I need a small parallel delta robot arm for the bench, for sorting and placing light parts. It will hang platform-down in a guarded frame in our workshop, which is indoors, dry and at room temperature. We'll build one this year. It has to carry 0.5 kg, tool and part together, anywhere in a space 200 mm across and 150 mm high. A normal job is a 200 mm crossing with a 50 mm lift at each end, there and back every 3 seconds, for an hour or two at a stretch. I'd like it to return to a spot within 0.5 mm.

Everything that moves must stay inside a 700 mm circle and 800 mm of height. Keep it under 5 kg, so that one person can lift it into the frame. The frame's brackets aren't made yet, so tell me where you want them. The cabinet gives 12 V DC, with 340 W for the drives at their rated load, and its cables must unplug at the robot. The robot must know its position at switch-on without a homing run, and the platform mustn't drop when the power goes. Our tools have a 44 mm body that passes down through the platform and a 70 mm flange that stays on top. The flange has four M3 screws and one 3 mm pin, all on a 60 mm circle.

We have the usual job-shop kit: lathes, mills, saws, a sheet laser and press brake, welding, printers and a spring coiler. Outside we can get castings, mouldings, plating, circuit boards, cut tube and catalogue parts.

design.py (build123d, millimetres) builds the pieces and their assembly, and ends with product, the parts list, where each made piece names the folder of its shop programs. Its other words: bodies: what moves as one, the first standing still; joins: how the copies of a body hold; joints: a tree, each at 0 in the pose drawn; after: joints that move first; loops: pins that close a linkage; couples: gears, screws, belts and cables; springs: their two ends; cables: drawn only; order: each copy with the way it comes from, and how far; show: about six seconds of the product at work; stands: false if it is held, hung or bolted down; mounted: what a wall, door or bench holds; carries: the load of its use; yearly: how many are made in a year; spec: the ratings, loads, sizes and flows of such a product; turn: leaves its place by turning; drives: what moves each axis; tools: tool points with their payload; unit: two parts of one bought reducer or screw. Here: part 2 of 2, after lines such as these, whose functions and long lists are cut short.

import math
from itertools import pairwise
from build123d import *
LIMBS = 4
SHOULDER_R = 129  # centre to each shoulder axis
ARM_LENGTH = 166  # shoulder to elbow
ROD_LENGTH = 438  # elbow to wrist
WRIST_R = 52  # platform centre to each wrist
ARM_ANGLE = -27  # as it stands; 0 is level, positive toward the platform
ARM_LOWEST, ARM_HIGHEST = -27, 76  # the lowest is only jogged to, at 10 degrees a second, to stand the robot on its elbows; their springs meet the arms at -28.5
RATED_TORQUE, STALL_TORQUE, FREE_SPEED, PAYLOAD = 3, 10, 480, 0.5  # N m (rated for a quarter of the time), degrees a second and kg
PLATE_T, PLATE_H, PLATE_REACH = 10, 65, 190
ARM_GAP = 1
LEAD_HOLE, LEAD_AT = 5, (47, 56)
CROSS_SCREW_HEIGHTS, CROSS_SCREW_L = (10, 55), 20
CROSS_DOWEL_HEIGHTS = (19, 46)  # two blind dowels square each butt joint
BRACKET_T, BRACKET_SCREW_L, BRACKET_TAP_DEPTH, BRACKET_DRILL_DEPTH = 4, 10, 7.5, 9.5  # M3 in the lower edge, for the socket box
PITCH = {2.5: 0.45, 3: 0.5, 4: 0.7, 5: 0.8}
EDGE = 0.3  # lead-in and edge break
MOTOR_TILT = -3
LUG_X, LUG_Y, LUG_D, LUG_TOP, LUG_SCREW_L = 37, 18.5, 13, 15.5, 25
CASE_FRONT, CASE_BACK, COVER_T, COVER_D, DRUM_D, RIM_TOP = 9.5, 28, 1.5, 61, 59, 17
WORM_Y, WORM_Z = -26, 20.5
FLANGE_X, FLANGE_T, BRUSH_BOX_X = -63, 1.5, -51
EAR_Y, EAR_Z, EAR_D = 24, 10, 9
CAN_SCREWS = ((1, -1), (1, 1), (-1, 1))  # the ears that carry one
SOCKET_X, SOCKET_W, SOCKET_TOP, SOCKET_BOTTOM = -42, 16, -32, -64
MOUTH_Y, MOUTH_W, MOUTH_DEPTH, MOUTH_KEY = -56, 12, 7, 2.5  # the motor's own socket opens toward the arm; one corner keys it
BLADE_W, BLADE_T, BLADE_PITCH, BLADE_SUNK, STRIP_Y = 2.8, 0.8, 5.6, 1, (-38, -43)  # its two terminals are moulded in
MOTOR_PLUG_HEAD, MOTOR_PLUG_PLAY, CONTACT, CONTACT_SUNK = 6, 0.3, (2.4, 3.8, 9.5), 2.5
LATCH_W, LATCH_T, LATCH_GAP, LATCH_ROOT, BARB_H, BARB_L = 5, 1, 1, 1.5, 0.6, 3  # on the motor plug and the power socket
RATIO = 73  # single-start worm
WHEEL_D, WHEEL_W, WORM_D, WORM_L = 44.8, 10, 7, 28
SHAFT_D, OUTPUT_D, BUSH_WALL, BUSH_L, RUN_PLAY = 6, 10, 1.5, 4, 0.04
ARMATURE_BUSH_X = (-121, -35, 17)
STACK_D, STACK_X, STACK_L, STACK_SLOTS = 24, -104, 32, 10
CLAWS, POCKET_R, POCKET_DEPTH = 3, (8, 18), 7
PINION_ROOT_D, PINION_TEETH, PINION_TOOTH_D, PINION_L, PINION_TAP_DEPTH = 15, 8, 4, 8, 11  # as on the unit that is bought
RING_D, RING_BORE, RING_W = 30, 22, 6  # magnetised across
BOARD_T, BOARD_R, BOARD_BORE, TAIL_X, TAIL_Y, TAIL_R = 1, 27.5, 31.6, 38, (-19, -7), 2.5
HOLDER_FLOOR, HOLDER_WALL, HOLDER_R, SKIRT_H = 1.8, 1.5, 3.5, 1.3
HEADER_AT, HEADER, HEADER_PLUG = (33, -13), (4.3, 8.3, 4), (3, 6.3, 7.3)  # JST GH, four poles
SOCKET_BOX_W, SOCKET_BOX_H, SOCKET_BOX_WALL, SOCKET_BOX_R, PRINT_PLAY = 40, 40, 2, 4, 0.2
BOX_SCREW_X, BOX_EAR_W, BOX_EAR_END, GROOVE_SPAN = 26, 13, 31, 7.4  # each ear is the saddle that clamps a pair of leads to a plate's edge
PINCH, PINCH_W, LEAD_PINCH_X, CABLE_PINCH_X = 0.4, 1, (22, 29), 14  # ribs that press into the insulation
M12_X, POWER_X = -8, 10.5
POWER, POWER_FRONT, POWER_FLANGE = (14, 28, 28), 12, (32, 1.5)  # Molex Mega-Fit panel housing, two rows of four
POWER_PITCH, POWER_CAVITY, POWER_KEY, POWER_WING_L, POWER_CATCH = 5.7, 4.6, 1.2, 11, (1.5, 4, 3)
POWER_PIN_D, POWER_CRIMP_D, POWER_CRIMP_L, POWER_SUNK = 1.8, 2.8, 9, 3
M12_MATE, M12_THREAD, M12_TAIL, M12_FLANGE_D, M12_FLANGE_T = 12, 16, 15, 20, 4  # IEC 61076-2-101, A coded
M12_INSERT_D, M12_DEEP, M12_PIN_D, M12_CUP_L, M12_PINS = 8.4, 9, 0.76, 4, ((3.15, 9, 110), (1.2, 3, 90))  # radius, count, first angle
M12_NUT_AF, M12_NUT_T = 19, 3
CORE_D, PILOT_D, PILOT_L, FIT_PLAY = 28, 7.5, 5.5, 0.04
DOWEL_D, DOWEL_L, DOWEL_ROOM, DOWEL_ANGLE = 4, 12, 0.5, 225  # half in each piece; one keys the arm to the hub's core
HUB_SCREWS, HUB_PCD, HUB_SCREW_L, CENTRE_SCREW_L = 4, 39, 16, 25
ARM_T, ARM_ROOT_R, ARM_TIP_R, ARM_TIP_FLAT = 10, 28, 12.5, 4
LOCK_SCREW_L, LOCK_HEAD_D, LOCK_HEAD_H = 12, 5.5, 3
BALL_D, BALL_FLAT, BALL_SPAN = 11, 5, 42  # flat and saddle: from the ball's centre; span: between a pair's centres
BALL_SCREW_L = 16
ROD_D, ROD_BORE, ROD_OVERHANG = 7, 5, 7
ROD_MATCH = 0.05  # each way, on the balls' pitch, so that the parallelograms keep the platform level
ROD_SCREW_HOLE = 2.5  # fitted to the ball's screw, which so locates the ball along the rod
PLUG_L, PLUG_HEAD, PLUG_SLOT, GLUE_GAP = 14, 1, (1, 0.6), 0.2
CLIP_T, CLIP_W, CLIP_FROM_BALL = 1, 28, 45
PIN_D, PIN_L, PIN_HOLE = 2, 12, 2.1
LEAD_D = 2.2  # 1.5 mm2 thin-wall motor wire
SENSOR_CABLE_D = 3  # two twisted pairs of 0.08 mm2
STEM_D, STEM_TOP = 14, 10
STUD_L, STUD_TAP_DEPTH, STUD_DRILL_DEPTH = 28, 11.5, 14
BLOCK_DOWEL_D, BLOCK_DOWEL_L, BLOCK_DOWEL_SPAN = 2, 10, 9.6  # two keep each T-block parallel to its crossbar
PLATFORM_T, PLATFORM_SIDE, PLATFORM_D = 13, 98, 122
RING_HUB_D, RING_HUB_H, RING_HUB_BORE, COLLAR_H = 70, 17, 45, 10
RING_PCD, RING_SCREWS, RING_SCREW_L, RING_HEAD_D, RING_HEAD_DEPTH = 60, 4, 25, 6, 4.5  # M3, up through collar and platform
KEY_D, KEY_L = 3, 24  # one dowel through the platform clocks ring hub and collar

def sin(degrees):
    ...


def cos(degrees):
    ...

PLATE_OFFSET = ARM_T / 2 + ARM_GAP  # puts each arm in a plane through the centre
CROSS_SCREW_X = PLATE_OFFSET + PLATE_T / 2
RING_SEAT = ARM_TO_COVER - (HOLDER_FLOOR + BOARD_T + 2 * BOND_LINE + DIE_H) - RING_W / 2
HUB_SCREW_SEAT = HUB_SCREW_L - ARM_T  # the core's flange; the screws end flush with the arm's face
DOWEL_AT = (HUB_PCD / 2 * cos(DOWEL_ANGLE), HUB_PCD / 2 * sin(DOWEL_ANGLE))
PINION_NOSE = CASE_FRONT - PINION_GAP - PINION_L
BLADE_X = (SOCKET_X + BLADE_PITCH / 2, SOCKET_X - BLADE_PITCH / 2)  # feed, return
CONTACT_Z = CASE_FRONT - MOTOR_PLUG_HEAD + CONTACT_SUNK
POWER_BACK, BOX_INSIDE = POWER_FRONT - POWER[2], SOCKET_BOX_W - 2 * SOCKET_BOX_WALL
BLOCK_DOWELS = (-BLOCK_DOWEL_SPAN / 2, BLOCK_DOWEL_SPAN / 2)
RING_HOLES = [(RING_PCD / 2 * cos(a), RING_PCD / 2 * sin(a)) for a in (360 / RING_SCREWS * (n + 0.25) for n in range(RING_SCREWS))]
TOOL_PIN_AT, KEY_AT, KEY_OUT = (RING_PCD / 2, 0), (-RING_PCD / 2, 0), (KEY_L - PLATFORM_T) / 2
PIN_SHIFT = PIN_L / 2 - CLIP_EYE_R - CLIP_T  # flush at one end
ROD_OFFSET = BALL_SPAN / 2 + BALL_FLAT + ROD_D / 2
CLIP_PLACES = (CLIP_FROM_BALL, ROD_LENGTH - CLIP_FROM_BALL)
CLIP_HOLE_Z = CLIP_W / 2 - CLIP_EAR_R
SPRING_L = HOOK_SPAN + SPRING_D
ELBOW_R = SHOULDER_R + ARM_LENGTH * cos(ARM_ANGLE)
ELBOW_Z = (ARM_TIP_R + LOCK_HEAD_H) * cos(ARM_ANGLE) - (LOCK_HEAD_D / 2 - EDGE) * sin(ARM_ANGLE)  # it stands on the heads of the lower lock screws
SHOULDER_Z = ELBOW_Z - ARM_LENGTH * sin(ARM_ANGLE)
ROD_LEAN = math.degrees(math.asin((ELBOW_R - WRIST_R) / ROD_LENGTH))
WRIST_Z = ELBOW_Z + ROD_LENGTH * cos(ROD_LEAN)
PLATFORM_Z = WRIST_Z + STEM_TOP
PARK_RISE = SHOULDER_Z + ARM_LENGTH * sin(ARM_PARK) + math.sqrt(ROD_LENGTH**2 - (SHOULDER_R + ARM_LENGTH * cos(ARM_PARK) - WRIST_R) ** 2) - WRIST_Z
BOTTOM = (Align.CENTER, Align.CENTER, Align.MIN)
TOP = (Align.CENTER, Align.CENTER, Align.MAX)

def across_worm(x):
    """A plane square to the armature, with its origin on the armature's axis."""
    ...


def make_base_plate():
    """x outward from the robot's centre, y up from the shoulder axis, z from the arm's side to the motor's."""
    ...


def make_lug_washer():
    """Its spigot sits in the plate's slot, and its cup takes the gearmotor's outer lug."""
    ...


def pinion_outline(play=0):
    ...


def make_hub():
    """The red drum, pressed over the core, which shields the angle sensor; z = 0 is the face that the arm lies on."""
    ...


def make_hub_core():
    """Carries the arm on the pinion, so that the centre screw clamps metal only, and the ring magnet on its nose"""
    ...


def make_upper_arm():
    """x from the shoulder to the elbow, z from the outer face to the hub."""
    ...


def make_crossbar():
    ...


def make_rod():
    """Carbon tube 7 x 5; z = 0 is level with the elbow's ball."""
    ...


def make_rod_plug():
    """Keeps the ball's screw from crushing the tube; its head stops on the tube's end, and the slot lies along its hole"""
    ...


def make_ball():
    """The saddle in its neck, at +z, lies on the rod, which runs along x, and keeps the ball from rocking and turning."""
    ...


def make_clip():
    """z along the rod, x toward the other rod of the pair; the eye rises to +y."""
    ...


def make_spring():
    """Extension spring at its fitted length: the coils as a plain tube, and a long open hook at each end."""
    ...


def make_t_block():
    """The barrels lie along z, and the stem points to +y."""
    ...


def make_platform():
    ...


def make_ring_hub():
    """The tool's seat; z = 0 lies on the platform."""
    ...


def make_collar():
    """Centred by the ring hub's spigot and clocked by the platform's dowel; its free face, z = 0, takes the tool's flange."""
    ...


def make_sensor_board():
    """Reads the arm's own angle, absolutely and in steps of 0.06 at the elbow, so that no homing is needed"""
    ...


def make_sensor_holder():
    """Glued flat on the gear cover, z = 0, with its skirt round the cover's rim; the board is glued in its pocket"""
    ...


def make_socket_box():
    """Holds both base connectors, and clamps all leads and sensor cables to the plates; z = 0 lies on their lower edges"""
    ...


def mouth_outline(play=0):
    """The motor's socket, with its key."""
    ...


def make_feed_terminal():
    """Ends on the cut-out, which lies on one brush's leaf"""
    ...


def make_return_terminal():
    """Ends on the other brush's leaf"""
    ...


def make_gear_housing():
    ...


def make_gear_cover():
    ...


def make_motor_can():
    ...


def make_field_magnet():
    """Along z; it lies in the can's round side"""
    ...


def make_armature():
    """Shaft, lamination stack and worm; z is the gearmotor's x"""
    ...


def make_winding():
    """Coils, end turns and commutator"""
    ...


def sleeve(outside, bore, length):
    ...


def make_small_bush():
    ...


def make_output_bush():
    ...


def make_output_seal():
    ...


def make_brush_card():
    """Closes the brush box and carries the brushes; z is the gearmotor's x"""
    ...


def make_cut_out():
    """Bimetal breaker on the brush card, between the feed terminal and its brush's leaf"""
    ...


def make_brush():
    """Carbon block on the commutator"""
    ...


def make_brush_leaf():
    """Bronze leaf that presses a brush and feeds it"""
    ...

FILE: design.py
def cushion_outline():
    with BuildSketch(mode=Mode.PRIVATE) as pockets:
        Circle(POCKET_R[1])
        Circle(POCKET_R[0], mode=Mode.SUBTRACT)
        with PolarLocations(sum(POCKET_R) / 2, CLAWS, 180 / CLAWS):
            Rectangle(POCKET_R[1], 4, mode=Mode.SUBTRACT)
    return pockets.sketch


def claws_outline():
    with BuildSketch(mode=Mode.PRIVATE) as claws:
        with PolarLocations(sum(POCKET_R) / 2, CLAWS):
            Rectangle(6, 4)
    return claws.sketch


def make_worm_wheel():
    """Drawn at its pitch circle, with three pockets for the cushion"""
    with BuildPart() as wheel:
        with Locations((0, 0, WORM_Z)):
            Cylinder(WHEEL_D / 2, WHEEL_W)
            Hole((OUTPUT_D - RUN_PLAY) / 2)
        with BuildSketch(Plane.XY.offset(WORM_Z - WHEEL_W / 2)):
            add(cushion_outline())
        extrude(amount=POCKET_DEPTH, mode=Mode.SUBTRACT)
        with Locations((0, 0, WORM_Z - WHEEL_W / 2)):
            add(sleeve(2 * POCKET_R[1], 2 * POCKET_R[0], 1), mode=Mode.SUBTRACT)
    return wheel.part


def make_cushion():
    """Rubber between the wheel's ribs and the output's claws"""
    with BuildPart() as cushion:
        with Locations((0, 0, WORM_Z - WHEEL_W / 2)):
            add(sleeve(2 * POCKET_R[1], 2 * POCKET_R[0], 1))
        with BuildSketch(Plane.XY.offset(WORM_Z - WHEEL_W / 2)):
            add(cushion_outline())
        extrude(amount=POCKET_DEPTH)
        with BuildSketch(Plane.XY.offset(WORM_Z - WHEEL_W / 2)):
            add(claws_outline())
        extrude(amount=POCKET_DEPTH, mode=Mode.SUBTRACT)
    return cushion.part


def make_output_shaft():
    """Pinion, shaft and claw disc, tapped M4 in its end"""
    nose, disc, wheel = PINION_NOSE, CASE_FRONT + BUSH_L + 0.1, WORM_Z - WHEEL_W / 2
    tip = (PINION_ROOT_D + PINION_TOOTH_D) / 2
    with BuildPart() as output:
        with BuildSketch(Plane.XY.offset(nose)):
            add(pinion_outline())
        extrude(amount=PINION_L)
        with Locations((0, 0, nose)):  # lead-in on the teeth
            Cone(tip - 2 * EDGE, tip - 2 * EDGE + PINION_L, PINION_L, align=BOTTOM, mode=Mode.INTERSECT)
        with Locations((0, 0, nose)):
            Cylinder((OUTPUT_D - RUN_PLAY) / 2, wheel + WHEEL_W - nose, align=BOTTOM)
            Cylinder((SHAFT_D - RUN_PLAY) / 2, wheel + WHEEL_W + BUSH_L - 0.2 - nose, align=BOTTOM)
        with Locations((0, 0, disc)):
            Cylinder(POCKET_R[1] - 1, wheel - disc, align=BOTTOM)
        with BuildSketch(Plane.XY.offset(wheel)):
            add(claws_outline())
        extrude(amount=POCKET_DEPTH - 1)
        with Locations((0, 0, nose)):
            Cylinder(4 / 2, PINION_TAP_DEPTH, align=BOTTOM, mode=Mode.SUBTRACT)
    return output.part


# ======== Standard parts
def make_socket_screw(d, length):
    """ISO 4762."""
    head, key = {2.5: (4.5, 2), 3: (5.5, 2.5), 4: (7, 3), 5: (8.5, 4)}[d]
    with BuildPart() as screw:
        Cylinder(head / 2, d, align=BOTTOM)
        chamfer(screw.edges().sort_by(Axis.Z)[-1], d / 10)
        Cylinder(d / 2, length, align=TOP)
        chamfer(screw.edges().sort_by(Axis.Z)[0], 0.12 * d)
        with BuildSketch(Plane.XY.offset(d)):
            RegularPolygon(key / 2, 6, major_radius=False)
        extrude(amount=-0.55 * d, mode=Mode.SUBTRACT)
    return screw.part


def make_pan_screw(d, length, head, high):
    with BuildPart() as screw:
        Cylinder(head / 2, high, align=BOTTOM)
        fillet(screw.edges().sort_by(Axis.Z)[-1], high / 2)
        Cylinder(d / 2, length, align=TOP)
        with BuildSketch(Plane.XY.offset(high)):
            Rectangle(head / 2, head / 8)
            Rectangle(head / 8, head / 2)
        extrude(amount=-high / 2, mode=Mode.SUBTRACT)
    return screw.part


def make_nut():
    """ISO 4032 M5."""
    with BuildPart() as nut:
        Cylinder(4.7, 4.7, align=BOTTOM)
        chamfer(nut.edges().filter_by(GeomType.CIRCLE), 0.6)
        with BuildSketch():
            RegularPolygon(4, 6, major_radius=False)
        extrude(amount=4.7, mode=Mode.INTERSECT)
        Hole(5 / 2)
    return nut.part


def make_stud():
    with BuildPart() as stud:
        Cylinder(5 / 2, STUD_L, align=TOP)
        chamfer(stud.edges().filter_by(GeomType.CIRCLE), 0.6)
    return stud.part


def make_spring_pin():
    """ISO 8752."""
    with BuildPart() as pin:
        Cylinder(PIN_D / 2, PIN_L)
        chamfer(pin.edges().filter_by(GeomType.CIRCLE), 0.2)
        Hole(PIN_D / 2 - 0.4)
        Box(0.2, PIN_D, PIN_L, align=(Align.CENTER, Align.MIN, Align.CENTER), mode=Mode.SUBTRACT)
    return pin.part


def make_ring_magnet():
    with BuildPart() as magnet:
        add(sleeve(RING_D, RING_BORE, RING_W))
        chamfer(magnet.edges().filter_by(GeomType.CIRCLE), EDGE)
    return magnet.part


def make_dowel(d, length):
    """ISO 2338."""
    with BuildPart() as dowel:
        Cylinder(d / 2, length, align=BOTTOM)
        chamfer(dowel.edges().filter_by(GeomType.CIRCLE), d / 10)
    return dowel.part


def make_sensor_connector():
    """JST GH header with its keyed, latching plug"""
    with BuildPart() as connector:
        Box(*HEADER, align=BOTTOM)
        Box(*HEADER_PLUG, align=BOTTOM)
        with Locations((HEADER_PLUG[0] / 2, 0, HEADER[2])):  # latch
            Box(HEADER_PLUG[0] / 2, HEADER_PLUG[1] / 2, HEADER_PLUG[2] - HEADER[2] - 0.5, align=BOTTOM)
    return connector.part


def contacts_outline(d):
    with BuildSketch(mode=Mode.PRIVATE) as spots:
        for r, count, first in M12_PINS:
            with PolarLocations(r, count, first):
                Circle(d / 2)
    return spots.sketch


def make_socket_shell():
    """M12 panel socket; z = 0 is the flange's seat, and the plug comes from +z"""
    with BuildPart() as shell:
        Cylinder(M12_THREAD / 2, M12_TAIL, align=TOP)
        Cylinder(M12_FLANGE_D / 2, M12_FLANGE_T, align=BOTTOM)
        chamfer(shell.edges().sort_by(Axis.Z)[-1], 0.4)
        Hole(M12_MATE / 2)
    return shell.part


def make_socket_insert():
    with BuildPart() as insert:
        with Locations((0, 0, -M12_TAIL)):
            Cylinder(M12_MATE / 2 - 0.03, M12_TAIL + M12_FLANGE_T - M12_DEEP, align=BOTTOM)
            Cylinder(M12_INSERT_D / 2, M12_TAIL + M12_FLANGE_T - 0.5, align=BOTTOM)
        with Locations((0, M12_INSERT_D / 2, M12_FLANGE_T)):  # keyway
            Box(0.9, 0.7, M12_DEEP, align=TOP, mode=Mode.SUBTRACT)
        extrude(contacts_outline(M12_PIN_D + 0.46), M12_TAIL, both=True, mode=Mode.SUBTRACT)
    return insert.part


def make_socket_contacts():
    back, front = -M12_TAIL - M12_CUP_L, M12_FLANGE_T - 0.8
    with BuildPart() as contacts:
        with BuildSketch(Plane.XY.offset(back)):
            add(contacts_outline(M12_PIN_D + 0.4))
        extrude(amount=front - back)
        for z, depth in ((front, -M12_DEEP), (back, M12_CUP_L - 0.8)):  # for the plug's pins, and for the solder
            with BuildSketch(Plane.XY.offset(z)):
                add(contacts_outline(M12_PIN_D + 0.04))
            extrude(amount=depth, mode=Mode.SUBTRACT)
    return contacts.part


def make_socket_nut():
    with BuildPart() as nut:
        with BuildSketch(Plane.XY.offset(-SOCKET_BOX_WALL)):
            RegularPolygon(M12_NUT_AF / 2, 6, major_radius=False)
            Circle(M12_THREAD / 2 + 0.04, mode=Mode.SUBTRACT)
        extrude(amount=-M12_NUT_T)
    return nut.part


def make_motor_plug():
    """Keyed, with a latch on its lower side; in the gearmotor's coordinates"""
    back, tip, side = CASE_FRONT - MOTOR_PLUG_HEAD, CASE_FRONT + MOUTH_DEPTH - MOTOR_PLUG_PLAY, MOUTH_Y - (MOUTH_W - MOTOR_PLUG_PLAY) / 2
    with BuildPart() as plug:
        with BuildSketch(Plane.XY.offset(CASE_FRONT)):
            add(mouth_outline(MOTOR_PLUG_PLAY))
        extrude(amount=tip - CASE_FRONT)
        chamfer(plug.faces().sort_by(Axis.Z)[-1].edges(), EDGE)
        with Locations((SOCKET_X, MOUTH_Y, back)):
            Box(SOCKET_W, MOUTH_W - MOTOR_PLUG_PLAY, MOTOR_PLUG_HEAD, align=BOTTOM)
        with Locations((SOCKET_X, side, back + LATCH_ROOT)):
            Box(LATCH_W + 2 * LATCH_GAP, 2 * (LATCH_T + LATCH_GAP), tip, align=BOTTOM, mode=Mode.SUBTRACT)
        with BuildSketch(Plane.YZ.offset(SOCKET_X)):
            Polygon((side, back), (side + LATCH_T, back), (side + LATCH_T, tip), (side, tip), (side - BARB_H - MOTOR_PLUG_PLAY / 2, tip - BARB_L), (side, tip - BARB_L), align=None)
        extrude(amount=LATCH_W / 2, both=True)
        with Locations(*[(x, MOUTH_Y, CONTACT_Z) for x in BLADE_X]):
            Box(*CONTACT, align=BOTTOM, mode=Mode.SUBTRACT)
            Box(2 * BLADE_T, BLADE_W + MOTOR_PLUG_PLAY, tip, align=BOTTOM, mode=Mode.SUBTRACT)
            Cylinder(CONTACT[0] / 2, CONTACT_SUNK, align=TOP, mode=Mode.SUBTRACT)
    return plug.part


def make_plug_contact():
    """Crimped on a lead at z = 0; it grips a blade of the motor's socket"""
    with BuildPart() as contact:
        Box(*CONTACT, align=BOTTOM)
        with Locations((0, 0, CASE_FRONT - CONTACT_Z)):
            Box(BLADE_T, BLADE_W, CONTACT[2], align=BOTTOM, mode=Mode.SUBTRACT)
    return contact.part


def power_grid():
    return GridLocations(POWER_PITCH, POWER_PITCH, 2, LIMBS)


def make_power_contacts():
    """Eight pins, each crimped on its lead"""
    with BuildPart() as contacts:
        with Locations((0, 0, POWER_BACK + POWER_SUNK)), power_grid():
            Cylinder(POWER_CRIMP_D / 2, POWER_CRIMP_L, align=BOTTOM)
            Cylinder(POWER_PIN_D / 2, POWER[2] - 2 * POWER_SUNK, align=BOTTOM)
    return contacts.part


def make_power_socket():
    """Snaps into the box's floor; z = 0 is the flange's seat, and the cabinet's latching plug comes from +z"""
    end, catch = POWER[1] / 2, -SOCKET_BOX_WALL - 0.1
    with BuildPart() as socket:
        with Locations((0, 0, POWER_BACK)):
            Box(*POWER, align=BOTTOM)
        chamfer(socket.faces().sort_by(Axis.Z)[0].edges(), EDGE)
        with BuildSketch(Plane.XY.offset(catch - POWER_WING_L)):  # room for two wings
            with GridLocations(0, POWER[1], 1, 2):
                Rectangle(LATCH_W + 2 * LATCH_GAP, 2 * (LATCH_T + LATCH_GAP))
        extrude(amount=POWER_WING_L - catch, mode=Mode.SUBTRACT)
        with BuildSketch(Plane.YZ):
            Polygon((end - LATCH_T, catch - POWER_WING_L), (end, catch - POWER_WING_L), (end, catch - BARB_L), (end + PRINT_PLAY + BARB_H, catch), (end - LATCH_T, catch), align=None)
            mirror(about=Plane.YZ)
        extrude(amount=LATCH_W / 2, both=True)
        Box(POWER[0], *POWER_FLANGE, align=BOTTOM)
        with Locations((POWER[0] / 2, 0, POWER_FRONT - POWER_CATCH[2])):  # for the plug's latch
            Box(*POWER_CATCH, align=(Align.MIN, Align.CENTER, Align.MAX))
        with BuildSketch(Plane.XY.offset(POWER_FRONT)) as cavities:  # those of one end are keyed
            with power_grid():
                Rectangle(POWER_CAVITY, POWER_CAVITY)
            chamfer(cavities.vertices().group_by(Axis.Y)[-1], POWER_KEY)
        extrude(amount=POWER_FLANGE[1] - POWER_FRONT, mode=Mode.SUBTRACT)
        with Locations((0, 0, POWER_BACK)), power_grid():
            Cylinder(POWER_CRIMP_D / 2, POWER_SUNK + POWER_CRIMP_L, align=BOTTOM, mode=Mode.SUBTRACT)
            Cylinder(POWER_PIN_D / 2, POWER[2], align=BOTTOM, mode=Mode.SUBTRACT)
    return socket.part


# ======== Places
LIMB = [Rot(0, 0, 360 / LIMBS * k) for k in range(LIMBS)]  # right, back, left, front
UPRIGHT, FLIP = Rot(90, 0, 0), Rot(180, 0, 0)
PLATE = [limb * Pos(0, -PLATE_OFFSET, SHOULDER_Z) * UPRIGHT for limb in LIMB]
MOTOR = [plate * Pos(SHOULDER_R, 0, PLATE_T) * Rot(0, 0, MOTOR_TILT) for plate in PLATE]
HOLDER = [motor * Pos(0, 0, CASE_FRONT) * Rot(0, 180, 0) for motor in MOTOR]
BOARD = [holder * Pos(0, 0, HOLDER_FLOOR) for holder in HOLDER]
SOCKET_BOX = Pos(0, 0, SHOULDER_Z)
SOCKET, POWER_SOCKET = (SOCKET_BOX * Pos(x, 0, -SOCKET_BOX_H) * FLIP for x in (M12_X, POWER_X))
WORM = [motor * Location(across_worm(0)) for motor in MOTOR]
OUTPUT = [plate * Pos(SHOULDER_R, 0, PLATE_T) * Rot(0, 0, ARM_ANGLE) for plate in PLATE]
HUB = [output * Pos(0, 0, -PLATE_T - ARM_GAP) for output in OUTPUT]

ARM = [hub * Pos(0, 0, -ARM_T) for hub in HUB]
BAR = [arm * Pos(ARM_LENGTH, 0, ARM_T / 2) for arm in ARM]
PAIR = [limb * Pos(ELBOW_R, 0, ELBOW_Z) * Rot(0, -ROD_LEAN, 0) for limb in LIMB]
ROD = [pair * Rot(0, 0, 90 * s) * Pos(-ROD_OFFSET, 0, 0) for pair in PAIR for s in (1, -1)]
ROD_END = [rod * Pos(0, 0, z) * Rot(180 * (z == 0), 0, 0) for rod in ROD for z in (0, ROD_LENGTH)]
BALL = [end * Pos(ROD_D / 2 + BALL_FLAT, 0, 0) * Rot(0, -90, 0) for end in ROD_END]
CLIP = [rod * Pos(0, 0, z) * Rot(180 * (n % 2 == 0), 0, 0) for n, rod in enumerate(ROD) for z in CLIP_PLACES]
SPRING = [pair * Pos(0, SPRING_L / 2, z + s * CLIP_HOLE_Z) * UPRIGHT for pair in PAIR for z in CLIP_PLACES for s in (-1, 1)]
BLOCK = [limb * Pos(WRIST_R, 0, WRIST_Z) * UPRIGHT for limb in LIMB]
COLLAR = Pos(0, 0, PLATFORM_Z - COLLAR_H)
HALVES = (Rot(0, 0, 0), Rot(0, 0, 180))

if __name__ == "__main__":
    base_plate, lug_washer, hub, upper_arm, crossbar = make_base_plate(), make_lug_washer(), make_hub(), make_upper_arm(), make_crossbar()
    rod, rod_plug, ball, clip, spring, t_block = make_rod(), make_rod_plug(), make_ball(), make_clip(), make_spring(), make_t_block()
    gear_housing, gear_cover, motor_can, field_magnet = make_gear_housing(), make_gear_cover(), make_motor_can(), make_field_magnet()
    armature, winding, ring_magnet, brush_card, brush, brush_leaf = make_armature(), make_winding(), make_ring_magnet(), make_brush_card(), make_brush(), make_brush_leaf()
    worm_wheel, cushion, output_shaft, sensor_board = make_worm_wheel(), make_cushion(), make_output_shaft(), make_sensor_board()
    small_bush, output_bush, output_seal, cut_out = make_small_bush(), make_output_bush(), make_output_seal(), make_cut_out()
    cross_screw, lug_screw, hub_screw = make_socket_screw(5, CROSS_SCREW_L), make_socket_screw(4, LUG_SCREW_L), make_socket_screw(4, HUB_SCREW_L)
    centre_screw, lock_screw, ball_screw = make_socket_screw(4, CENTRE_SCREW_L), make_socket_screw(3, LOCK_SCREW_L), make_socket_screw(2.5, BALL_SCREW_L)
    can_screw, bracket_screw = make_pan_screw(3, 10, 5.6, 2.4), make_socket_screw(3, BRACKET_SCREW_L)
    spring_pin, dowel, block_dowel, stud, nut = make_spring_pin(), make_dowel(DOWEL_D, DOWEL_L), make_dowel(BLOCK_DOWEL_D, BLOCK_DOWEL_L), make_stud(), make_nut()
    hub_core, sensor_holder, sensor_connector = make_hub_core(), make_sensor_holder(), make_sensor_connector()
    feed_terminal, return_terminal, motor_plug, plug_contact = make_feed_terminal(), make_return_terminal(), make_motor_plug(), make_plug_contact()
    ring_screw = make_socket_screw(3, RING_SCREW_L)
    assembly = Compound(children=[
        *[place * base_plate for place in PLATE],  # Base plate
        *[place * Pos(CROSS_SCREW_X, y, PLATE_T) * cross_screw for place in PLATE for y in CROSS_SCREW_HEIGHTS],  # Cross screw
        *[place * Pos(CROSS_SCREW_X, y, -DOWEL_L / 2) * dowel for place in PLATE for y in CROSS_DOWEL_HEIGHTS],  # Cross dowel
        *[place * gear_housing for place in MOTOR],  # Gear housing
        *[place * gear_cover for place in MOTOR],  # Gear cover
        *[place * motor_can for place in MOTOR],  # Motor can
        *[place * Pos(a * EAR_Y, b * EAR_Z, FLANGE_X - FLANGE_T) * FLIP * can_screw for place in WORM for a, b in CAN_SCREWS],  # Can screw
        *[place * half * Pos(0, 0, STACK_X) * field_magnet for place in WORM for half in HALVES],  # Field magnet
        *[place * armature for place in WORM],  # Armature
        *[place * winding for place in WORM],  # Winding
        *[place * Pos(0, 0, x) * small_bush for place in WORM for x in ARMATURE_BUSH_X],  # Armature bush
        *[place * brush_card for place in WORM],  # Brush card
        *[place * cut_out for place in WORM],  # Thermal cut-out
        *[place * half * brush for place in WORM for half in HALVES],  # Brush
        *[place * half * brush_leaf for place in WORM for half in HALVES],  # Brush leaf
        *[place * feed_terminal for place in MOTOR],  # Feed terminal
        *[place * return_terminal for place in MOTOR],  # Return terminal
        *[place * motor_plug for place in MOTOR],  # Motor plug
        *[place * Pos(x, MOUTH_Y, CONTACT_Z) * plug_contact for place in MOTOR for x in BLADE_X],  # Plug contact
        *[place * worm_wheel for place in OUTPUT],  # Worm wheel
        *[place * cushion for place in OUTPUT],  # Cushion
        *[place * output_shaft for place in OUTPUT],  # Output shaft
        *[place * Pos(0, 0, CASE_FRONT + 1) * output_bush for place in MOTOR],  # Front bush
        *[place * Pos(0, 0, WORM_Z + WHEEL_W / 2 + 0.1) * small_bush for place in MOTOR],  # Rear bush
        *[place * Pos(0, 0, CASE_FRONT) * output_seal for place in MOTOR],  # Output seal
        *[place * sensor_board for place in BOARD],  # Sensor board
        *[place * Pos(*HEADER_AT, BOARD_T) * sensor_connector for place in BOARD],  # Sensor connector
        *[place * sensor_holder for place in HOLDER],  # Sensor holder
        SOCKET_BOX * make_socket_box(),  # Socket box-1
        *[place * Pos(BOX_SCREW_X, -BRACKET_T, PLATE_T / 2) * UPRIGHT * bracket_screw for place in PLATE],  # Box screw
        SOCKET * make_socket_shell(),  # Socket shell-1
        SOCKET * make_socket_insert(),  # Socket insert-1
        SOCKET * make_socket_contacts(),  # Socket contacts-1
        SOCKET * Rot(0, 0, 30) * make_socket_nut(),  # Socket nut-1
        POWER_SOCKET * make_power_socket(),  # Power socket-1
        POWER_SOCKET * make_power_contacts(),  # Power contacts-1
        *[place * Pos(LUG_X, LUG_Y, 0) * lug_washer for place in MOTOR],  # Lug washer
        *[place * Pos(s * LUG_X, LUG_Y, LUG_TOP) * lug_screw for place in MOTOR for s in (-1, 1)],  # Lug screw
        *[place * hub for place in HUB],  # Hub
        *[place * hub_core for place in HUB],  # Hub core
        *[place * Pos(0, 0, RING_SEAT) * ring_magnet for place in HUB],  # Ring magnet
        *[place * Pos(*DOWEL_AT, -DOWEL_L / 2) * dowel for place in HUB],  # Dowel
        *[place * Rot(0, 0, 360 / HUB_SCREWS * n) * Pos(HUB_PCD / 2, 0, HUB_SCREW_SEAT) * hub_screw for place in HUB for n in range(HUB_SCREWS)],  # Hub screw
        *[place * Pos(0, 0, -PILOT_L) * FLIP * centre_screw for place in HUB],  # Centre screw
        *[place * upper_arm for place in ARM],  # Upper arm
        *[place * crossbar for place in BAR],  # Crossbar
        *[place * half * Pos(0, -ARM_TIP_R, 0) * UPRIGHT * lock_screw for place in BAR for half in HALVES],  # Lock screw
        *[place * rod for place in ROD],  # Rod
        *[place * rod_plug for place in ROD_END],  # Rod plug
        *[place * ball for place in BALL],  # Ball
        *[place * Pos(0, 0, BALL_FLAT + ROD_D) * ball_screw for place in BALL],  # Ball screw
        *[place * clip for place in CLIP],  # Clip
        *[place * Pos(0, PIN_SHIFT, 0) * UPRIGHT * spring_pin for place in CLIP],  # Clip pin
        *[place * spring for place in SPRING],  # Spring
        *[place * t_block for place in BLOCK],  # T-block
        *[limb * Pos(WRIST_R, y, PLATFORM_Z - BLOCK_DOWEL_L / 2) * block_dowel for limb in LIMB for y in BLOCK_DOWELS],  # Block dowel
        *[limb * Pos(WRIST_R, 0, WRIST_Z + STUD_L) * stud for limb in LIMB],  # Stud
        *[limb * Pos(WRIST_R, 0, PLATFORM_Z + PLATFORM_T) * Rot(0, 0, 30) * nut for limb in LIMB],  # Nut
        Pos(0, 0, PLATFORM_Z) * make_platform(),  # Platform-1
        Pos(0, 0, PLATFORM_Z + PLATFORM_T) * make_ring_hub(),  # Ring hub-1
        COLLAR * make_collar(),  # Collar-1
        Pos(*KEY_AT, PLATFORM_Z - KEY_OUT) * make_dowel(KEY_D, KEY_L),  # Ring dowel-1
        *[COLLAR * Pos(*at, RING_HEAD_DEPTH) * FLIP * ring_screw for at in RING_HOLES],  # Ring screw
    ])


# ======== The product
def point(place, x=0, y=0, z=0):
    return [round(v, 3) for v in (place * Pos(x, y, z)).position]


def way(place, x, y, z):
    return [round(v, 6) for v in (place * Pos(x, y, z)).position - place.position]


def copies(k, **each):
    """The copies that belong to limb or rod k, where each has so many of a piece."""
    return [f"{name.replace('_', ' ')}-{k * count + n + 1}" for name, count in each.items() for n in range(count)]


def made(folder, material, finish, **more):
    return {"folder": folder, "material": material, "finish": finish, **more}


def tapped(d, start, end):
    return {"male": False, "d": d, "pitch": PITCH[d], "from": list(start), "to": list(end)}


def fine_thread(male, d, pitch, start, end):
    return {"male": male, "d": d, "pitch": pitch, "from": [0, 0, start], "to": [0, 0, end]}


def motor_part(material, finish, grams, **more):
    return {"bought": "car window-lift DC motor 12 V 85 W with thermal cut-out and worm gearbox 73:1, 8-tooth pinion tapped M4", "material": material, "finish": finish, "grams": grams, **more}


def socket_part(material, finish, grams, **more):
    return {"bought": "circular connector M12 A, 12 pins, panel, front mount, 30 V, 1.5 A", "material": material, "finish": finish, "grams": grams, **more}


def plug_part(material, finish, grams):
    return {"bought": "keyed, latching automotive plug, 2 poles, with crimped receptacles for 2.8 mm blades, 25 A", "material": material, "finish": finish, "grams": grams}


def power_part(material, finish, grams):
    return {"bought": "Molex Mega-Fit panel connector, 8 poles, keyed, with crimped pins, 600 V, 23 A", "material": material, "finish": finish, "grams": grams}


def gearmotor(k):
    return copies(k, Gear_housing=1, Gear_cover=1, Motor_can=1, Can_screw=3, Field_magnet=2, Armature=1, Winding=1, Armature_bush=3, Brush_card=1, Brush=2, Brush_leaf=2,
                  Feed_terminal=1, Return_terminal=1, Worm_wheel=1, Cushion=1, Output_shaft=1, Front_bush=1, Rear_bush=1, Output_seal=1) + [f"Thermal cut-out-{k + 1}"]


def put(names, place, direction, travel):
    return {"put": names, "from": way(place, *direction), "travel": travel}


def rod_copies(n):
    return copies(n, Rod=1, Rod_plug=2, Ball=2, Ball_screw=2, Clip=2, Clip_pin=2)


def butt_steps(k, plates):
    """The plates come onto the dowels of plate k, and its screws draw them home."""
    return [put(plates, PLATE[k], (0, 0, -1), 15), put(copies(k, Cross_screw=2), PLATE[k], (0, 0, 1), 30)]


def half_base(k):
    return {"group": f"half {k // 2 + 1}", "steps": [
        {"put": copies(k, Base_plate=1)},
        put(copies(k, Cross_dowel=2), PLATE[k], (0, 0, -1), 10),
        *butt_steps(k, copies(k + 1, Base_plate=1)),
        put(copies(k + 1, Cross_dowel=2), PLATE[k + 1], (0, 0, -1), 10)]}


def drive_steps(k):
    """The sensor is glued on the gearmotor on the bench, and the two go on the plate as one."""
    return [
        put(copies(k, Lug_washer=1), MOTOR[k], (0, 0, 1), 10),
        {"group": f"gearmotor {k + 1}", "steps": [
            {"put": gearmotor(k)},
            put(copies(k, Sensor_holder=1), HOLDER[k], (0, 0, 1), 15),
            {"group": f"sensor {k + 1}", "steps": [
                {"put": copies(k, Sensor_board=1)},
                put(copies(k, Sensor_connector=1), BOARD[k], (0, 0, 1), 5)]},
            put([f"@sensor {k + 1}"], BOARD[k], (0, 0, 1), 15)]},
        put([f"@gearmotor {k + 1}"], MOTOR[k], (0, 0, 1), 30),
        put(copies(k, Lug_screw=2), MOTOR[k], (0, 0, 1), 30),
        put(copies(k, Motor_plug=1, Plug_contact=2), MOTOR[k], (0, 0, -1), 10)]


def arm_group(k):
    return {"group": f"arm {k + 1}", "steps": [
        {"put": copies(k, Upper_arm=1)},
        put(copies(k, Crossbar=1), ARM[k], (0, 0, 1), 30),
        *[put([name], ARM[k], (0, s, 0), 15) for name, s in zip(copies(k, Lock_screw=2), (-1, 1))],
        {"group": f"hub {k + 1}", "steps": [
            {"put": copies(k, Hub_core=1)},
            put(copies(k, Dowel=1), ARM[k], (0, 0, -1), 10),
            put(copies(k, Hub=1), ARM[k], (0, 0, -1), 25),
            put(copies(k, Ring_magnet=1), ARM[k], (0, 0, 1), 10)]},
        put([f"@hub {k + 1}"], ARM[k], (0, 0, 1), 10),
        put(copies(k, Hub_screw=HUB_SCREWS), ARM[k], (0, 0, 1), 35)]}


def rod_group(n):
    """The ball screws go in while the plugs' glue is still wet, and keep the holes in line; they are tightened with both balls in one length jig."""
    ends = list(zip(copies(n, Rod_plug=2), copies(n, Clip=2), (-1, 1)))
    return {"group": f"rod {n + 1}", "steps": [
        {"put": copies(n, Rod=1)},
        *[put([clip], ROD[n], (0, 0, s), 70) for _, clip, s in ends],
        put(copies(n, Clip_pin=2), CLIP[2 * n], (0, 1, 0), 15),
        *[put([plug], ROD[n], (0, 0, s), 20) for plug, _, s in ends],
        put(copies(n, Ball=2), ROD[n], (1, 0, 0), 10),
        put(copies(n, Ball_screw=2), ROD[n], (-1, 0, 0), 20)]}


def limb_steps(k):
    """On the bench the springs are hooked on slack; one hand then spreads the pair, and the other brings T-block and crossbar between its balls."""
    spread = {name: way(ROD[n], -BALL_FLAT - EDGE, 0, 0) for n in (2 * k, 2 * k + 1) for name in rod_copies(n)}
    return [
        {"group": f"limb {k + 1}", "steps": [
            rod_group(2 * k),
            {"put": [f"@rod {2 * k + 1}"]},
            rod_group(2 * k + 1),
            put([f"@rod {2 * k + 2}"], ROD[2 * k + 1], (-1, 0, 0), 15),
            put(copies(k, Spring=4), PAIR[k], (1, 0, 0), 10),
            {"group": f"block {k + 1}", "steps": [
                {"put": [f"T-block-{k + 1}"]},
                put(copies(k, Block_dowel=2), WORLD, (0, 0, 1), 10),
                put(copies(k, Stud=1), WORLD, (0, 0, 1), 15)]},
            {**put([f"@block {k + 1}"], PAIR[k], (0, 0, 1), 25), "aside": spread},
            arm_group(k),
            {**put([f"@arm {k + 1}"], PAIR[k], (-1, 0, 0), 25), "aside": spread}]},
        put([f"@limb {k + 1}"], ARM[k], (0, 0, -1), 25),
        put(copies(k, Centre_screw=1), ARM[k], (0, 0, -1), 35)]


def reach(x, y, rise):
    """The turns of shoulders 1 to 3 that move the platform so far from where it stands; the fourth follows them."""
    turns = {}
    for k in range(LIMBS - 1):
        out, side = x * cos(90 * k) + y * sin(90 * k) + WRIST_R - SHOULDER_R, y * cos(90 * k) - x * sin(90 * k)
        up = WRIST_Z + rise - SHOULDER_Z
        span = math.hypot(out, up)
        angle = math.atan2(up, out) - math.acos((ARM_LENGTH**2 + span**2 + side**2 - ROD_LENGTH**2) / (2 * ARM_LENGTH * span))
        turns[f"shoulder {k + 1}"] = round(math.degrees(angle) - ARM_ANGLE, 2)
    return turns


def free(place, points):
    return [(place * Pos(*p)).position for p in points]


def held(place, start, end):
    """A straight stretch of cable in a plug, a hole or a saddle."""
    start, end = free(place, (start, end))
    return [Axis(p, end - start) for p in (start, end)]


def cable(d, finish, stops):
    """A smooth run through the stops, all on the base."""
    points = [stop.position if isinstance(stop, Axis) else stop for stop in stops]
    legs = [b - a for a, b in pairwise(points)]
    ways = [stop.direction if isinstance(stop, Axis) else (a / a.length**2 + b / b.length**2).normalized() for stop, (a, b) in zip(stops, pairwise([legs[0], *legs, legs[-1]]))]
    return {"d": d, "finish": finish, "through": [["base", [round(v, 2) for v in p], [round(v, 3) for v in w]] for p, w in zip(points, ways)]}


def lead(k, pole, colour, run):
    """From the motor's plug through the plate's hole, then under the next plate's saddle to the power socket."""
    side = 1 - 2 * pole
    plug = held(MOTOR[k], *[(BLADE_X[pole], MOUTH_Y, z) for z in (CONTACT_Z, CONTACT_Z - CONTACT_SUNK)])
    hole = held(PLATE[k], *[(LEAD_AT[0] + side * (LEAD_D / 2 + 0.05), LEAD_AT[1], z) for z in (PLATE_T, 0)])
    saddle = held(PLATE[(k + 1) % LIMBS], *[(x, -LEAD_D / 2, (PLATE_T + side * GROOVE_SPAN) / 2) for x in (BOX_EAR_END, BOX_INSIDE / 2)])
    pin = held(POWER_SOCKET, *[(*(POWER_PITCH * v for v in POWER_POLES[k][pole]), z) for z in (POWER_BACK, POWER_BACK + POWER_SUNK)])
    return cable(LEAD_D, f"{colour} rubber", plug + free(PLATE[k], run[pole]) + hole + free(PLATE[k], TAILS[k][pole] + TURN_IN[pole]) + saddle + free(SOCKET_BOX, LEAD_DROPS[k][pole]) + pin)


def sensor_cable(k):
    """From the board's plug along the plate's lower edge, under an inner saddle and down to the M12's solder cups"""
    plug = held(BOARD[k], *[(*HEADER_AT, BOARD_T + z) for z in (HEADER_PLUG[2] - 1, HEADER_PLUG[2])])
    saddle = held(PLATE[k], *[(x, -SENSOR_CABLE_D / 2, -PLATE_OFFSET) for x in (SOCKET_BOX_W / 2, CABLE_PINCH_X - PINCH_W / 2)])
    cups = free(SOCKET, [(*(CUPS_APART / 2 * v for v in CUPS[k]), -M12_TAIL - M12_CUP_L)])
    return cable(SENSOR_CABLE_D, "black rubber", plug + free(PLATE[k], SENSOR_RUN) + saddle + free(SOCKET_BOX, SENSOR_DROPS[k]) + cups)


# The two leads of a motor, in its plate's coordinates: up to the plate's hole, behind the brush box or (right motor) under the can; then down the arm's side
RISE = ([(87, -51.5, 7.5), (87.5, -43.5, 3.5), (87.5, -31, 4.5), (85, -16.5, 8), (79, -3, 11), (70, 11, 11.5), (59, 25.5, 12), (52, 40, 17.5), (49.5, 49, 18.5), (48.5, 53.5, 16)],
        [(81.5, -51.5, 8), (82, -46, 4.5), (82.5, -36, 4.5), (80.5, -20.5, 8), (75.5, -6, 11.5), (67.5, 8.5, 13), (58, 21.5, 14.5), (49.5, 36, 17), (46.5, 46, 19.5), (46, 52, 17.5)])
UNDER_CAN = ([(84, -60, 4), (78.5, -67.5, 4.5), (69.5, -69, 11), (58, -55, 14.5), (47.5, -40, 14), (37, -26.5, 13), (26, -12.5, 12.5), (14.5, -3.5, 16), (3, 3.5, 18.5), (1, 15.5, 19.5), (10.5, 24.5, 19.5), (21, 28.5, 20.5), (31, 34, 22.5), (40.5, 43.5, 23.5), (47, 52.5, 19.5)],
             [(75.5, -52.5, 4.5), (69, -51, 3), (56.5, -44.5, 4.5), (48, -36, 6.5), (40.5, -26, 9), (32.5, -16, 11.5), (24, -7, 14), (18, 0.5, 15.5), (15, 10.5, 16.5), (19.5, 20.5, 16.5), (30.5, 27.5, 18), (40, 35, 19), (44.5, 46, 20), (45.5, 51.5, 18)])
TAILS = (([(51, 57, -12), (56.5, 57.5, -23.5), (60.5, 53, -36.5), (54.5, 40, -46), (45.5, 27, -52), (37.5, 15.5, -57)], [(43, 50, -15.5), (39, 40, -28), (35.5, 28.5, -40), (31.5, 18, -50)]),
         ([(46, 50, -16.5), (42.5, 40, -29.5), (39, 28.5, -42), (36, 17.5, -53.5)], [(43.5, 50, -16), (39.5, 40, -28.5), (35.5, 28.5, -41), (31.5, 17.5, -50.5)]),
         ([(47, 50.5, -9.5), (46.5, 41.5, -13), (53.5, 31, -15), (64.5, 26.5, -19.5), (72.5, 24.5, -32.5), (57.5, 20, -47.5), (42.5, 14.5, -55.5)], [(45, 53, -10), (43.5, 46.5, -18), (39, 40, -24.5), (29, 33, -33), (27.5, 21, -46.5)]),
         ([(46.5, 48, -12.5), (44, 38.5, -20.5), (41.5, 28.5, -26.5), (39, 18, -35), (35.5, 16, -48.5)], [(44, 46.5, -11.5), (42, 38.5, -14.5), (38.5, 28, -22), (37, 18.5, -32.5), (32.5, 14.5, -47)]))
TURN_IN = ([(29.5, 6.5, -59.5), (21.5, -0.5, -57), (17, -2, -50)], [(25, 7, -56.5), (14.5, -2, -54.5), (9.5, -2.5, -48)])
SENSOR_RUN = [(94, -10.5, 4), (86.5, -7.5, -2.5), (73.5, -4, -3), (55.5, -2, -3), (38, -1.5, -4.5)]
# Each limb's cables inside the socket box
LEAD_DROPS = (([(14.5, 9.5, -6), (14, 7.5, -13.5)], [(7.5, 9, -7), (7.5, 7.5, -13.5)]),
              ([(-8, 12.5, -3), (1.5, 8, -7), (9.5, 4.5, -13.5)], [(-9.5, 7, -3), (-2, 6, -7), (5, 4, -14.5)]),
              ([(-10.5, -8.5, -4.5), (-0.5, -6, -10.5), (6, -7, -13.5)], [(-5.5, -11.5, -2.5), (0.5, -5.5, -7), (8, -3, -13)]),
              ([(8.5, -12, -7.5), (7.5, -10, -14.5)], [(9.5, -6.5, -6), (7.5, -5.5, -12)]))
SENSOR_DROPS = ([(3.5, 1.5, -4.5), (-4.5, 2.5, -12)], [(-3, 4, -4.5), (-8.5, -1, -13.5)], [(-6, -1, -4.5), (-3, -2, -11.5), (-4, -2, -17)], [(0.5, -5, -4), (-1.5, 1, -13)])
POWER_POLES = (((0.5, -1.5), (-0.5, -1.5)), ((0.5, -0.5), (-0.5, -0.5)), ((0.5, 1.5), (0.5, 0.5)), ((-0.5, 1.5), (-0.5, 0.5)))  # in pitches
CUPS, CUPS_APART = ((-1, -1), (-1, 1), (1, 1), (1, -1)), 3.6  # each cable's quarter of the M12
WORLD = Location()
RODS = range(2 * LIMBS)
# The platform's shift, and seconds: up from the elbows to the park pose, then one cycle of work from there and back
PICK_AND_PLACE = (((0, 0, PARK_RISE), 0.8), ((110, 0, 140), 0.5), ((110, 0, 200), 0.3), ((110, 0, 140), 0.3), ((-110, 0, 140), 0.6), ((-110, 0, 200), 0.3), ((-110, 0, 140), 0.3),
                  ((0, 0, 140), 0.4), ((0, -110, 140), 0.4), ((0, 110, 140), 0.6), ((0, 0, 140), 0.4), ((0, 0, 265), 0.6), ((0, 0, PARK_RISE), 0.8))
BALL_SWAY = {"tilt": [-40, 40], "lean": [-40, 40]}  # the shoulders ask 38 at most
ELBOW_TURNS, WRIST_TURN = ([-120, 0], [0, 120]), [-60, 60]  # about the crossbar, for the two rods of a pair; about the T-block

product = {
    "name": "Parallel delta robot",
    "yearly": 1,
    "pieces": {
        "Base plate": made("base_plate", "PA6", "#5f9a52 plastic"),  # cast nylon
        "Lug washer": made("lug_washer", "brass C360", "brass"),
        "Hub": made("hub", "acetal (POM)", "#d8322c plastic"),
        "Hub core": made("hub_core", "aluminium 6061-T6", "aluminium"),
        "Upper arm": made("upper_arm", "PVC", "#3c3e44 plastic"),
        "Crossbar": made("crossbar", "aluminium 6061-T6", "aluminium"),
        # The shop cuts no carbon. The tube's maker cuts all eight with a diamond disc, and drills them on a mandrel in one jig,
        # with carbide drills through hardened bushes, from one end stop; the balls' pitch is gauged on each before it is taken.
        "Rod": {"bought": f"roll-wrapped woven carbon fibre tube {ROD_D} x {ROD_BORE}, {ROD_LENGTH + 2 * (ROD_OVERHANG - PLUG_HEAD)} long, cross-drilled {ROD_SCREW_HOLE} at a pitch of {ROD_LENGTH} +-{ROD_MATCH} "
                          f"and, square to those, {PIN_D} at a pitch of {ROD_LENGTH - 2 * CLIP_FROM_BALL}, both centred", "material": "carbon fibre", "finish": "#5a5f64 plastic", "grams": 13},
        "Rod plug": made("rod_plug", "aluminium 6061-T6", "#45484c anodised aluminium"),
        "Ball": made("ball", "PA6", "#b9c2c0 plastic"),
        "Clip": made("clip", "aluminium 5052-H32", "aluminium"),
        "Spring": made("spring", "spring steel", "steel"),  # bright music wire
        "T-block": made("t_block", "acetal (POM)", "#e23c38 plastic", threads=[tapped(5, (0, STEM_TOP, 0), (0, STEM_TOP - STUD_TAP_DEPTH, 0))]),
        "Platform": made("platform", "PVC", "#45464a plastic"),
        "Ring hub": made("ring_hub", "PVC", "#303a48 plastic"),
        "Collar": made("collar", "PVC", "#303a48 plastic"),
        "Sensor board": made("sensor_board", "FR4", "black plastic"),
        "Sensor holder": made("sensor_holder", "PVC", "#1e1c1d plastic"),
        "Socket box": made("socket_box", "PA12", "#1e1c1d plastic"),
        "Gear housing": motor_part("PBT-GF30", "#1e1c1d plastic", 95),
        "Gear cover": motor_part("PBT-GF30", "#1e1c1d plastic", 7),
        "Motor can": motor_part("steel DC01", "zinc steel", 105),
        "Can screw": motor_part("steel", "zinc steel", 1),
        "Field magnet": motor_part("ferrite", "#303030 plastic", 30),
        "Armature": motor_part("steel", "steel", 115),
        "Winding": motor_part("copper", "copper", 50),
        "Armature bush": motor_part("sintered bronze", "bronze", 1),
        "Brush card": motor_part("PBT-GF30", "#d9d2b0 plastic", 5),
        "Thermal cut-out": motor_part("steel", "steel", 1),
        "Brush": motor_part("carbon", "black", 0.5),
        "Brush leaf": motor_part("phosphor bronze", "bronze", 1),
        "Feed terminal": motor_part("brass C260", "brass", 1),
        "Return terminal": motor_part("brass C260", "brass", 0.7),
        "Worm wheel": motor_part("acetal (POM)", "white plastic", 14),
        "Cushion": motor_part("rubber NBR", "black rubber", 6),
        "Output shaft": motor_part("sintered steel", "steel", 38, threads=[tapped(4, (0, 0, PINION_NOSE), (0, 0, PINION_NOSE + PINION_TAP_DEPTH))]),
        "Front bush": motor_part("sintered bronze", "bronze", 1),
        "Rear bush": motor_part("sintered bronze", "bronze", 1),
        "Output seal": motor_part("rubber NBR", "black rubber", 0.1),
        "Motor plug": plug_part("PA66", "#1e1c1d plastic", 1.7),
        "Plug contact": plug_part("phosphor bronze", "tin", 0.5),
        "Power socket": power_part("PA66", "black plastic", 9),
        "Power contacts": power_part("copper", "tin", 6),
        "Ring magnet": {"bought": f"ring magnet {RING_D} x {RING_BORE} x {RING_W}, magnetised across, neodymium N42", "material": "neodymium magnet", "finish": "nickel", "grams": 14.7},

        "Sensor connector": {"bought": "JST GH header BM04B-GHS-TBT with latching plug, 4 poles, 50 V, 1 A", "material": "PA66", "finish": "#4a4a48 plastic", "grams": 0.3},
        "Socket shell": socket_part("brass, nickel plated", "nickel", 18, threads=[fine_thread(True, M12_THREAD, 1.5, -M12_TAIL, 0), fine_thread(False, M12_MATE, 1, M12_FLANGE_T - M12_DEEP, M12_FLANGE_T)]),
        "Socket insert": socket_part("PA66", "black plastic", 2),
        "Socket contacts": socket_part("brass, gold plated", "gold", 1.58),
        "Socket nut": socket_part("brass, nickel plated", "nickel", 2.8, threads=[fine_thread(False, M12_THREAD, 1.5, -SOCKET_BOX_WALL - M12_NUT_T, -SOCKET_BOX_WALL)]),
        # Every screw and stud is set with a threadlocker that is safe on plastics; the centre screws are drawn to 2.5 N m.
        "Cross screw": {"bought": f"ISO4762 M5x{CROSS_SCREW_L}", "finish": "blackened steel"},
        "Lug screw": {"bought": f"ISO4762 M4x{LUG_SCREW_L}", "finish": "blackened steel"},
        "Hub screw": {"bought": f"ISO4762 M4x{HUB_SCREW_L}", "finish": "stainless steel"},
        "Centre screw": {"bought": f"ISO4762 M4x{CENTRE_SCREW_L}", "finish": "blackened steel"},
        "Lock screw": {"bought": f"ISO4762 M3x{LOCK_SCREW_L}", "finish": "blackened steel"},
        "Ball screw": {"bought": f"ISO4762 M2.5x{BALL_SCREW_L}", "finish": "stainless steel"},
        "Ring screw": {"bought": f"ISO4762 M3x{RING_SCREW_L}", "finish": "blackened steel"},
        "Box screw": {"bought": f"ISO4762 M3x{BRACKET_SCREW_L}", "finish": "blackened steel"},
        "Stud": {"bought": f"ROD M5x{STUD_L}"},
        "Nut": {"bought": "ISO4032 M5", "finish": "brass"},
        "Clip pin": {"bought": f"slotted spring pin ISO 8752 {PIN_D} x {PIN_L}", "material": "spring steel", "finish": "blackened steel", "grams": 0.2},
        "Cross dowel": {"bought": f"ISO2338 {DOWEL_D}x{DOWEL_L}"},
        "Block dowel": {"bought": f"ISO2338 {BLOCK_DOWEL_D}x{BLOCK_DOWEL_L}"},
        "Ring dowel": {"bought": f"ISO2338 {KEY_D}x{KEY_L}"},
        "Dowel": {"bought": f"ISO2338 {DOWEL_D}x{DOWEL_L}"},
    },
    "bodies": {
        "base": [f"Base plate-{k + 1}" for k in range(LIMBS)],
        **{f"arm {k + 1}": copies(k, Upper_arm=1, Hub=1, Hub_core=1, Ring_magnet=1, Dowel=1, Hub_screw=HUB_SCREWS, Centre_screw=1, Crossbar=1, Lock_screw=2, Output_shaft=1, Cushion=1, Worm_wheel=1) for k in range(LIMBS)},
        **{f"rotor {k + 1}": copies(k, Armature=1, Winding=1) for k in range(LIMBS)},
        # Each spring spans both rods of its pair, and is listed with one of them
        **{f"rod {n + 1}": rod_copies(n) + copies(n // 2, Spring=4 * (n % 2)) for n in RODS},
        "platform": ["Platform-1", "Ring hub-1", "Collar-1", "Ring dowel-1", *[f"{name}-{k + 1}" for name in ("T-block", "Stud", "Nut") for k in range(LIMBS)], *copies(0, Block_dowel=2 * LIMBS, Ring_screw=RING_SCREWS)],
    },
    "joins": [
        *[[plug, f"Rod-{n + 1}", "glue"] for n in RODS for plug in copies(n, Rod_plug=2)],
        *[[pin, f"Rod-{n + 1}", "press"] for n in RODS for pin in copies(n, Clip_pin=2)],
        *[[f"{a}-{k + 1}", f"{b}-{k + 1}", how] for k in range(LIMBS) for a, b, how in (
            ("Hub", "Hub core", "press"), ("Dowel", "Hub core", "press"), ("Ring magnet", "Hub core", "glue"),
            ("Sensor holder", "Gear cover", "glue"), ("Sensor board", "Sensor holder", "glue"), ("Sensor connector", "Sensor board", "solder"),
            ("Motor plug", "Gear housing", "snap"))],
        ["Power socket-1", "Socket box-1", "snap"],
        ["Ring dowel-1", "Platform-1", "press"],
        ["Socket insert-1", "Socket shell-1", "glue"],  # potted by its maker
    ],
    "joints": [
        # A shoulder runs through its whole range with the opposite one at mid range; any three shoulders set the fourth.
        *[{"name": f"shoulder {k + 1}", "type": "hinge", "on": "base", "moves": f"arm {k + 1}", "at": point(MOTOR[k], z=WORM_Z), "axis": way(MOTOR[k], 0, 0, 1),
           "range": [ARM_LOWEST - ARM_ANGLE, ARM_HIGHEST - ARM_ANGLE], "after": {f"shoulder {(k + 2) % LIMBS + 1}": (ARM_LOWEST + ARM_HIGHEST) / 2 - ARM_ANGLE}} for k in range(LIMBS)],
        *[{"name": f"motor {k + 1}", "type": "hinge", "on": "base", "moves": f"rotor {k + 1}", "at": point(WORM[k], z=ARMATURE_BUSH_X[1]), "axis": way(WORM[k], 0, 0, 1)} for k in range(LIMBS)],
        *[{"name": f"elbow {n + 1}", "type": "ball", "on": f"arm {n // 2 + 1}", "moves": f"rod {n + 1}", "at": point(BALL[2 * n]), "axis": way(BALL[2 * n], 0, 0, 1), "range": {**BALL_SWAY, "turn": ELBOW_TURNS[n % 2]}} for n in RODS],
        {"name": "wrist", "type": "ball", "on": "rod 1", "moves": "platform", "at": point(BALL[1]), "axis": way(BALL[1], 0, 0, 1), "range": {**BALL_SWAY, "turn": WRIST_TURN}},
    ],
    # All eight wrists are alike: open cups, in which the springs keep the balls seated. Each pair is listed from its first rod over the platform to its second.
    "loops": [{"type": "ball", "between": ["platform", f"rod {n + 1}"] if n % 2 else [f"rod {n + 1}", "platform"],
               "at": point(BALL[2 * n + 1]), "axis": way(BALL[2 * n + 1], 0, 0, 1)} for n in RODS[1:]],
    "couples": [{"follows": f"motor {k + 1}", "drive": f"shoulder {k + 1}", "ratio": RATIO, "between": copies(k, Armature=1, Worm_wheel=1), "unit": True} for k in range(LIMBS)],
    "springs": [{"copy": f"Spring-{n + 1}", "from": [f"rod {n // 4 * 2 + 2}", point(place)], "to": [f"rod {n // 4 * 2 + 1}", point(place, z=SPRING_L)]} for n, place in enumerate(SPRING)],
    # Rails: 12 V, 80 A from the cabinet, through a contactor that the stop button and the guard's door open, then a slow 7.5 A fuse and
    # a 43 A H-bridge for each motor (7 A at rated torque, 20 A stalled). The cabinet's power cable latches into the keyed 8-pole socket under
    # the cross (23 A a pole); from there two 1.5 mm2 leads run to each motor's own keyed socket (25 A).
    # In the motor: feed terminal, cut-out, leaf, brush, commutator, brush, leaf, return terminal.
    # Each bridge senses its current and trips over 3.5 A rms in a minute (7 W, 60 K in the winding), or after 1 s over 10 A; the cut-out backs it up.
    # All trip if an arm passes a working limit or is too fast for its place in a slow zone, or if the four angles disagree by 0.5 degrees.
    # On a trip or stop the bridges short their motors at once, and the contactor's break contacts keep them shorted.
    # 5 V, 0.3 A from the controller comes in at the M12 socket beside it, on two pins a pole; its other eight pins are four RS-485 pairs.
    # One four-core cable runs from it to each sensor board, which sends its arm's angle 1000 times a second.
    # The worms hold the arms without current, so there are no brakes.
    "cables": [
        *[lead(0, pole, colour, UNDER_CAN) for pole, colour in enumerate(("red", "black"))],
        *[lead(k, pole, colour, RISE) for k in range(1, LIMBS) for pole, colour in enumerate(("white", "green"))],
        *[sensor_cable(k) for k in range(LIMBS)],
    ],
    "drives": [{"joint": f"shoulder {k + 1}", "by": copies(k, Motor_can=1, Armature=1), "rated": RATED_TORQUE, "peak": STALL_TORQUE, "speed": FREE_SPEED} for k in range(LIMBS)],
    "tools": [{"on": "Ring hub-1", "at": [0, 0, round(PLATFORM_Z + PLATFORM_T + RING_HUB_H, 3)], "payload_kg": PAYLOAD}],
    "order": [
        half_base(0),
        {"put": ["@half 1"]},
        half_base(2),
        *butt_steps(1, ["@half 2"]),
        put(copies(LIMBS - 1, Cross_screw=2), PLATE[-1], (0, 0, 1), 30),
        {"group": "socket", "steps": [
            {"put": ["Socket box-1"]},
            {"put": ["Socket nut-1"], "path": [[0, 0, 2 * M12_NUT_T], [-M12_X, 0, 0], [0, 0, SOCKET_BOX_H]]},
            put(["Socket shell-1", "Socket insert-1", "Socket contacts-1"], WORLD, (0, 0, -1), 25),
            put(["Power socket-1", "Power contacts-1"], WORLD, (0, 0, -1), 25)]},
        put(["@socket"], WORLD, (0, 0, -1), 10),
        put(copies(0, Box_screw=LIMBS), WORLD, (0, 0, -1), 15),
        *[step for k in range(LIMBS) for step in drive_steps(k)],
        *[step for k in range(LIMBS) for step in limb_steps(k)],
        {"group": "platform", "steps": [
            {"put": ["Platform-1"]},
            put(["Ring dowel-1"], WORLD, (0, 0, 1), 25),
            put(["Ring hub-1"], WORLD, (0, 0, 1), 30),
            put(["Collar-1"], WORLD, (0, 0, -1), 15),
            put(copies(0, Ring_screw=RING_SCREWS), WORLD, (0, 0, -1), 35)]},
        # The platform lies on a stand while the limbs are swung up to it, one by one.
        put(["@platform"], WORLD, (0, 0, 1), 30),
        put(copies(0, Nut=LIMBS), WORLD, (0, 0, 1), 10),
    ],
    "show": [{"move": reach(*to), "seconds": seconds} for to, seconds in PICK_AND_PLACE],
    "carries": [{"on": ["Ring hub-1"], "newtons": 9.81 * PAYLOAD}],
    "stands": False,  # at work it hangs in a guarded frame, on four M5 screws at the plates' tips
    "mounted": copies(0, Base_plate=LIMBS),
    "spec": {"grams": 3700, "volts": 12, "watts": 340, "loads": [{"joint": f"shoulder {k + 1}", "newton_metres": RATED_TORQUE} for k in range(LIMBS)]},
}
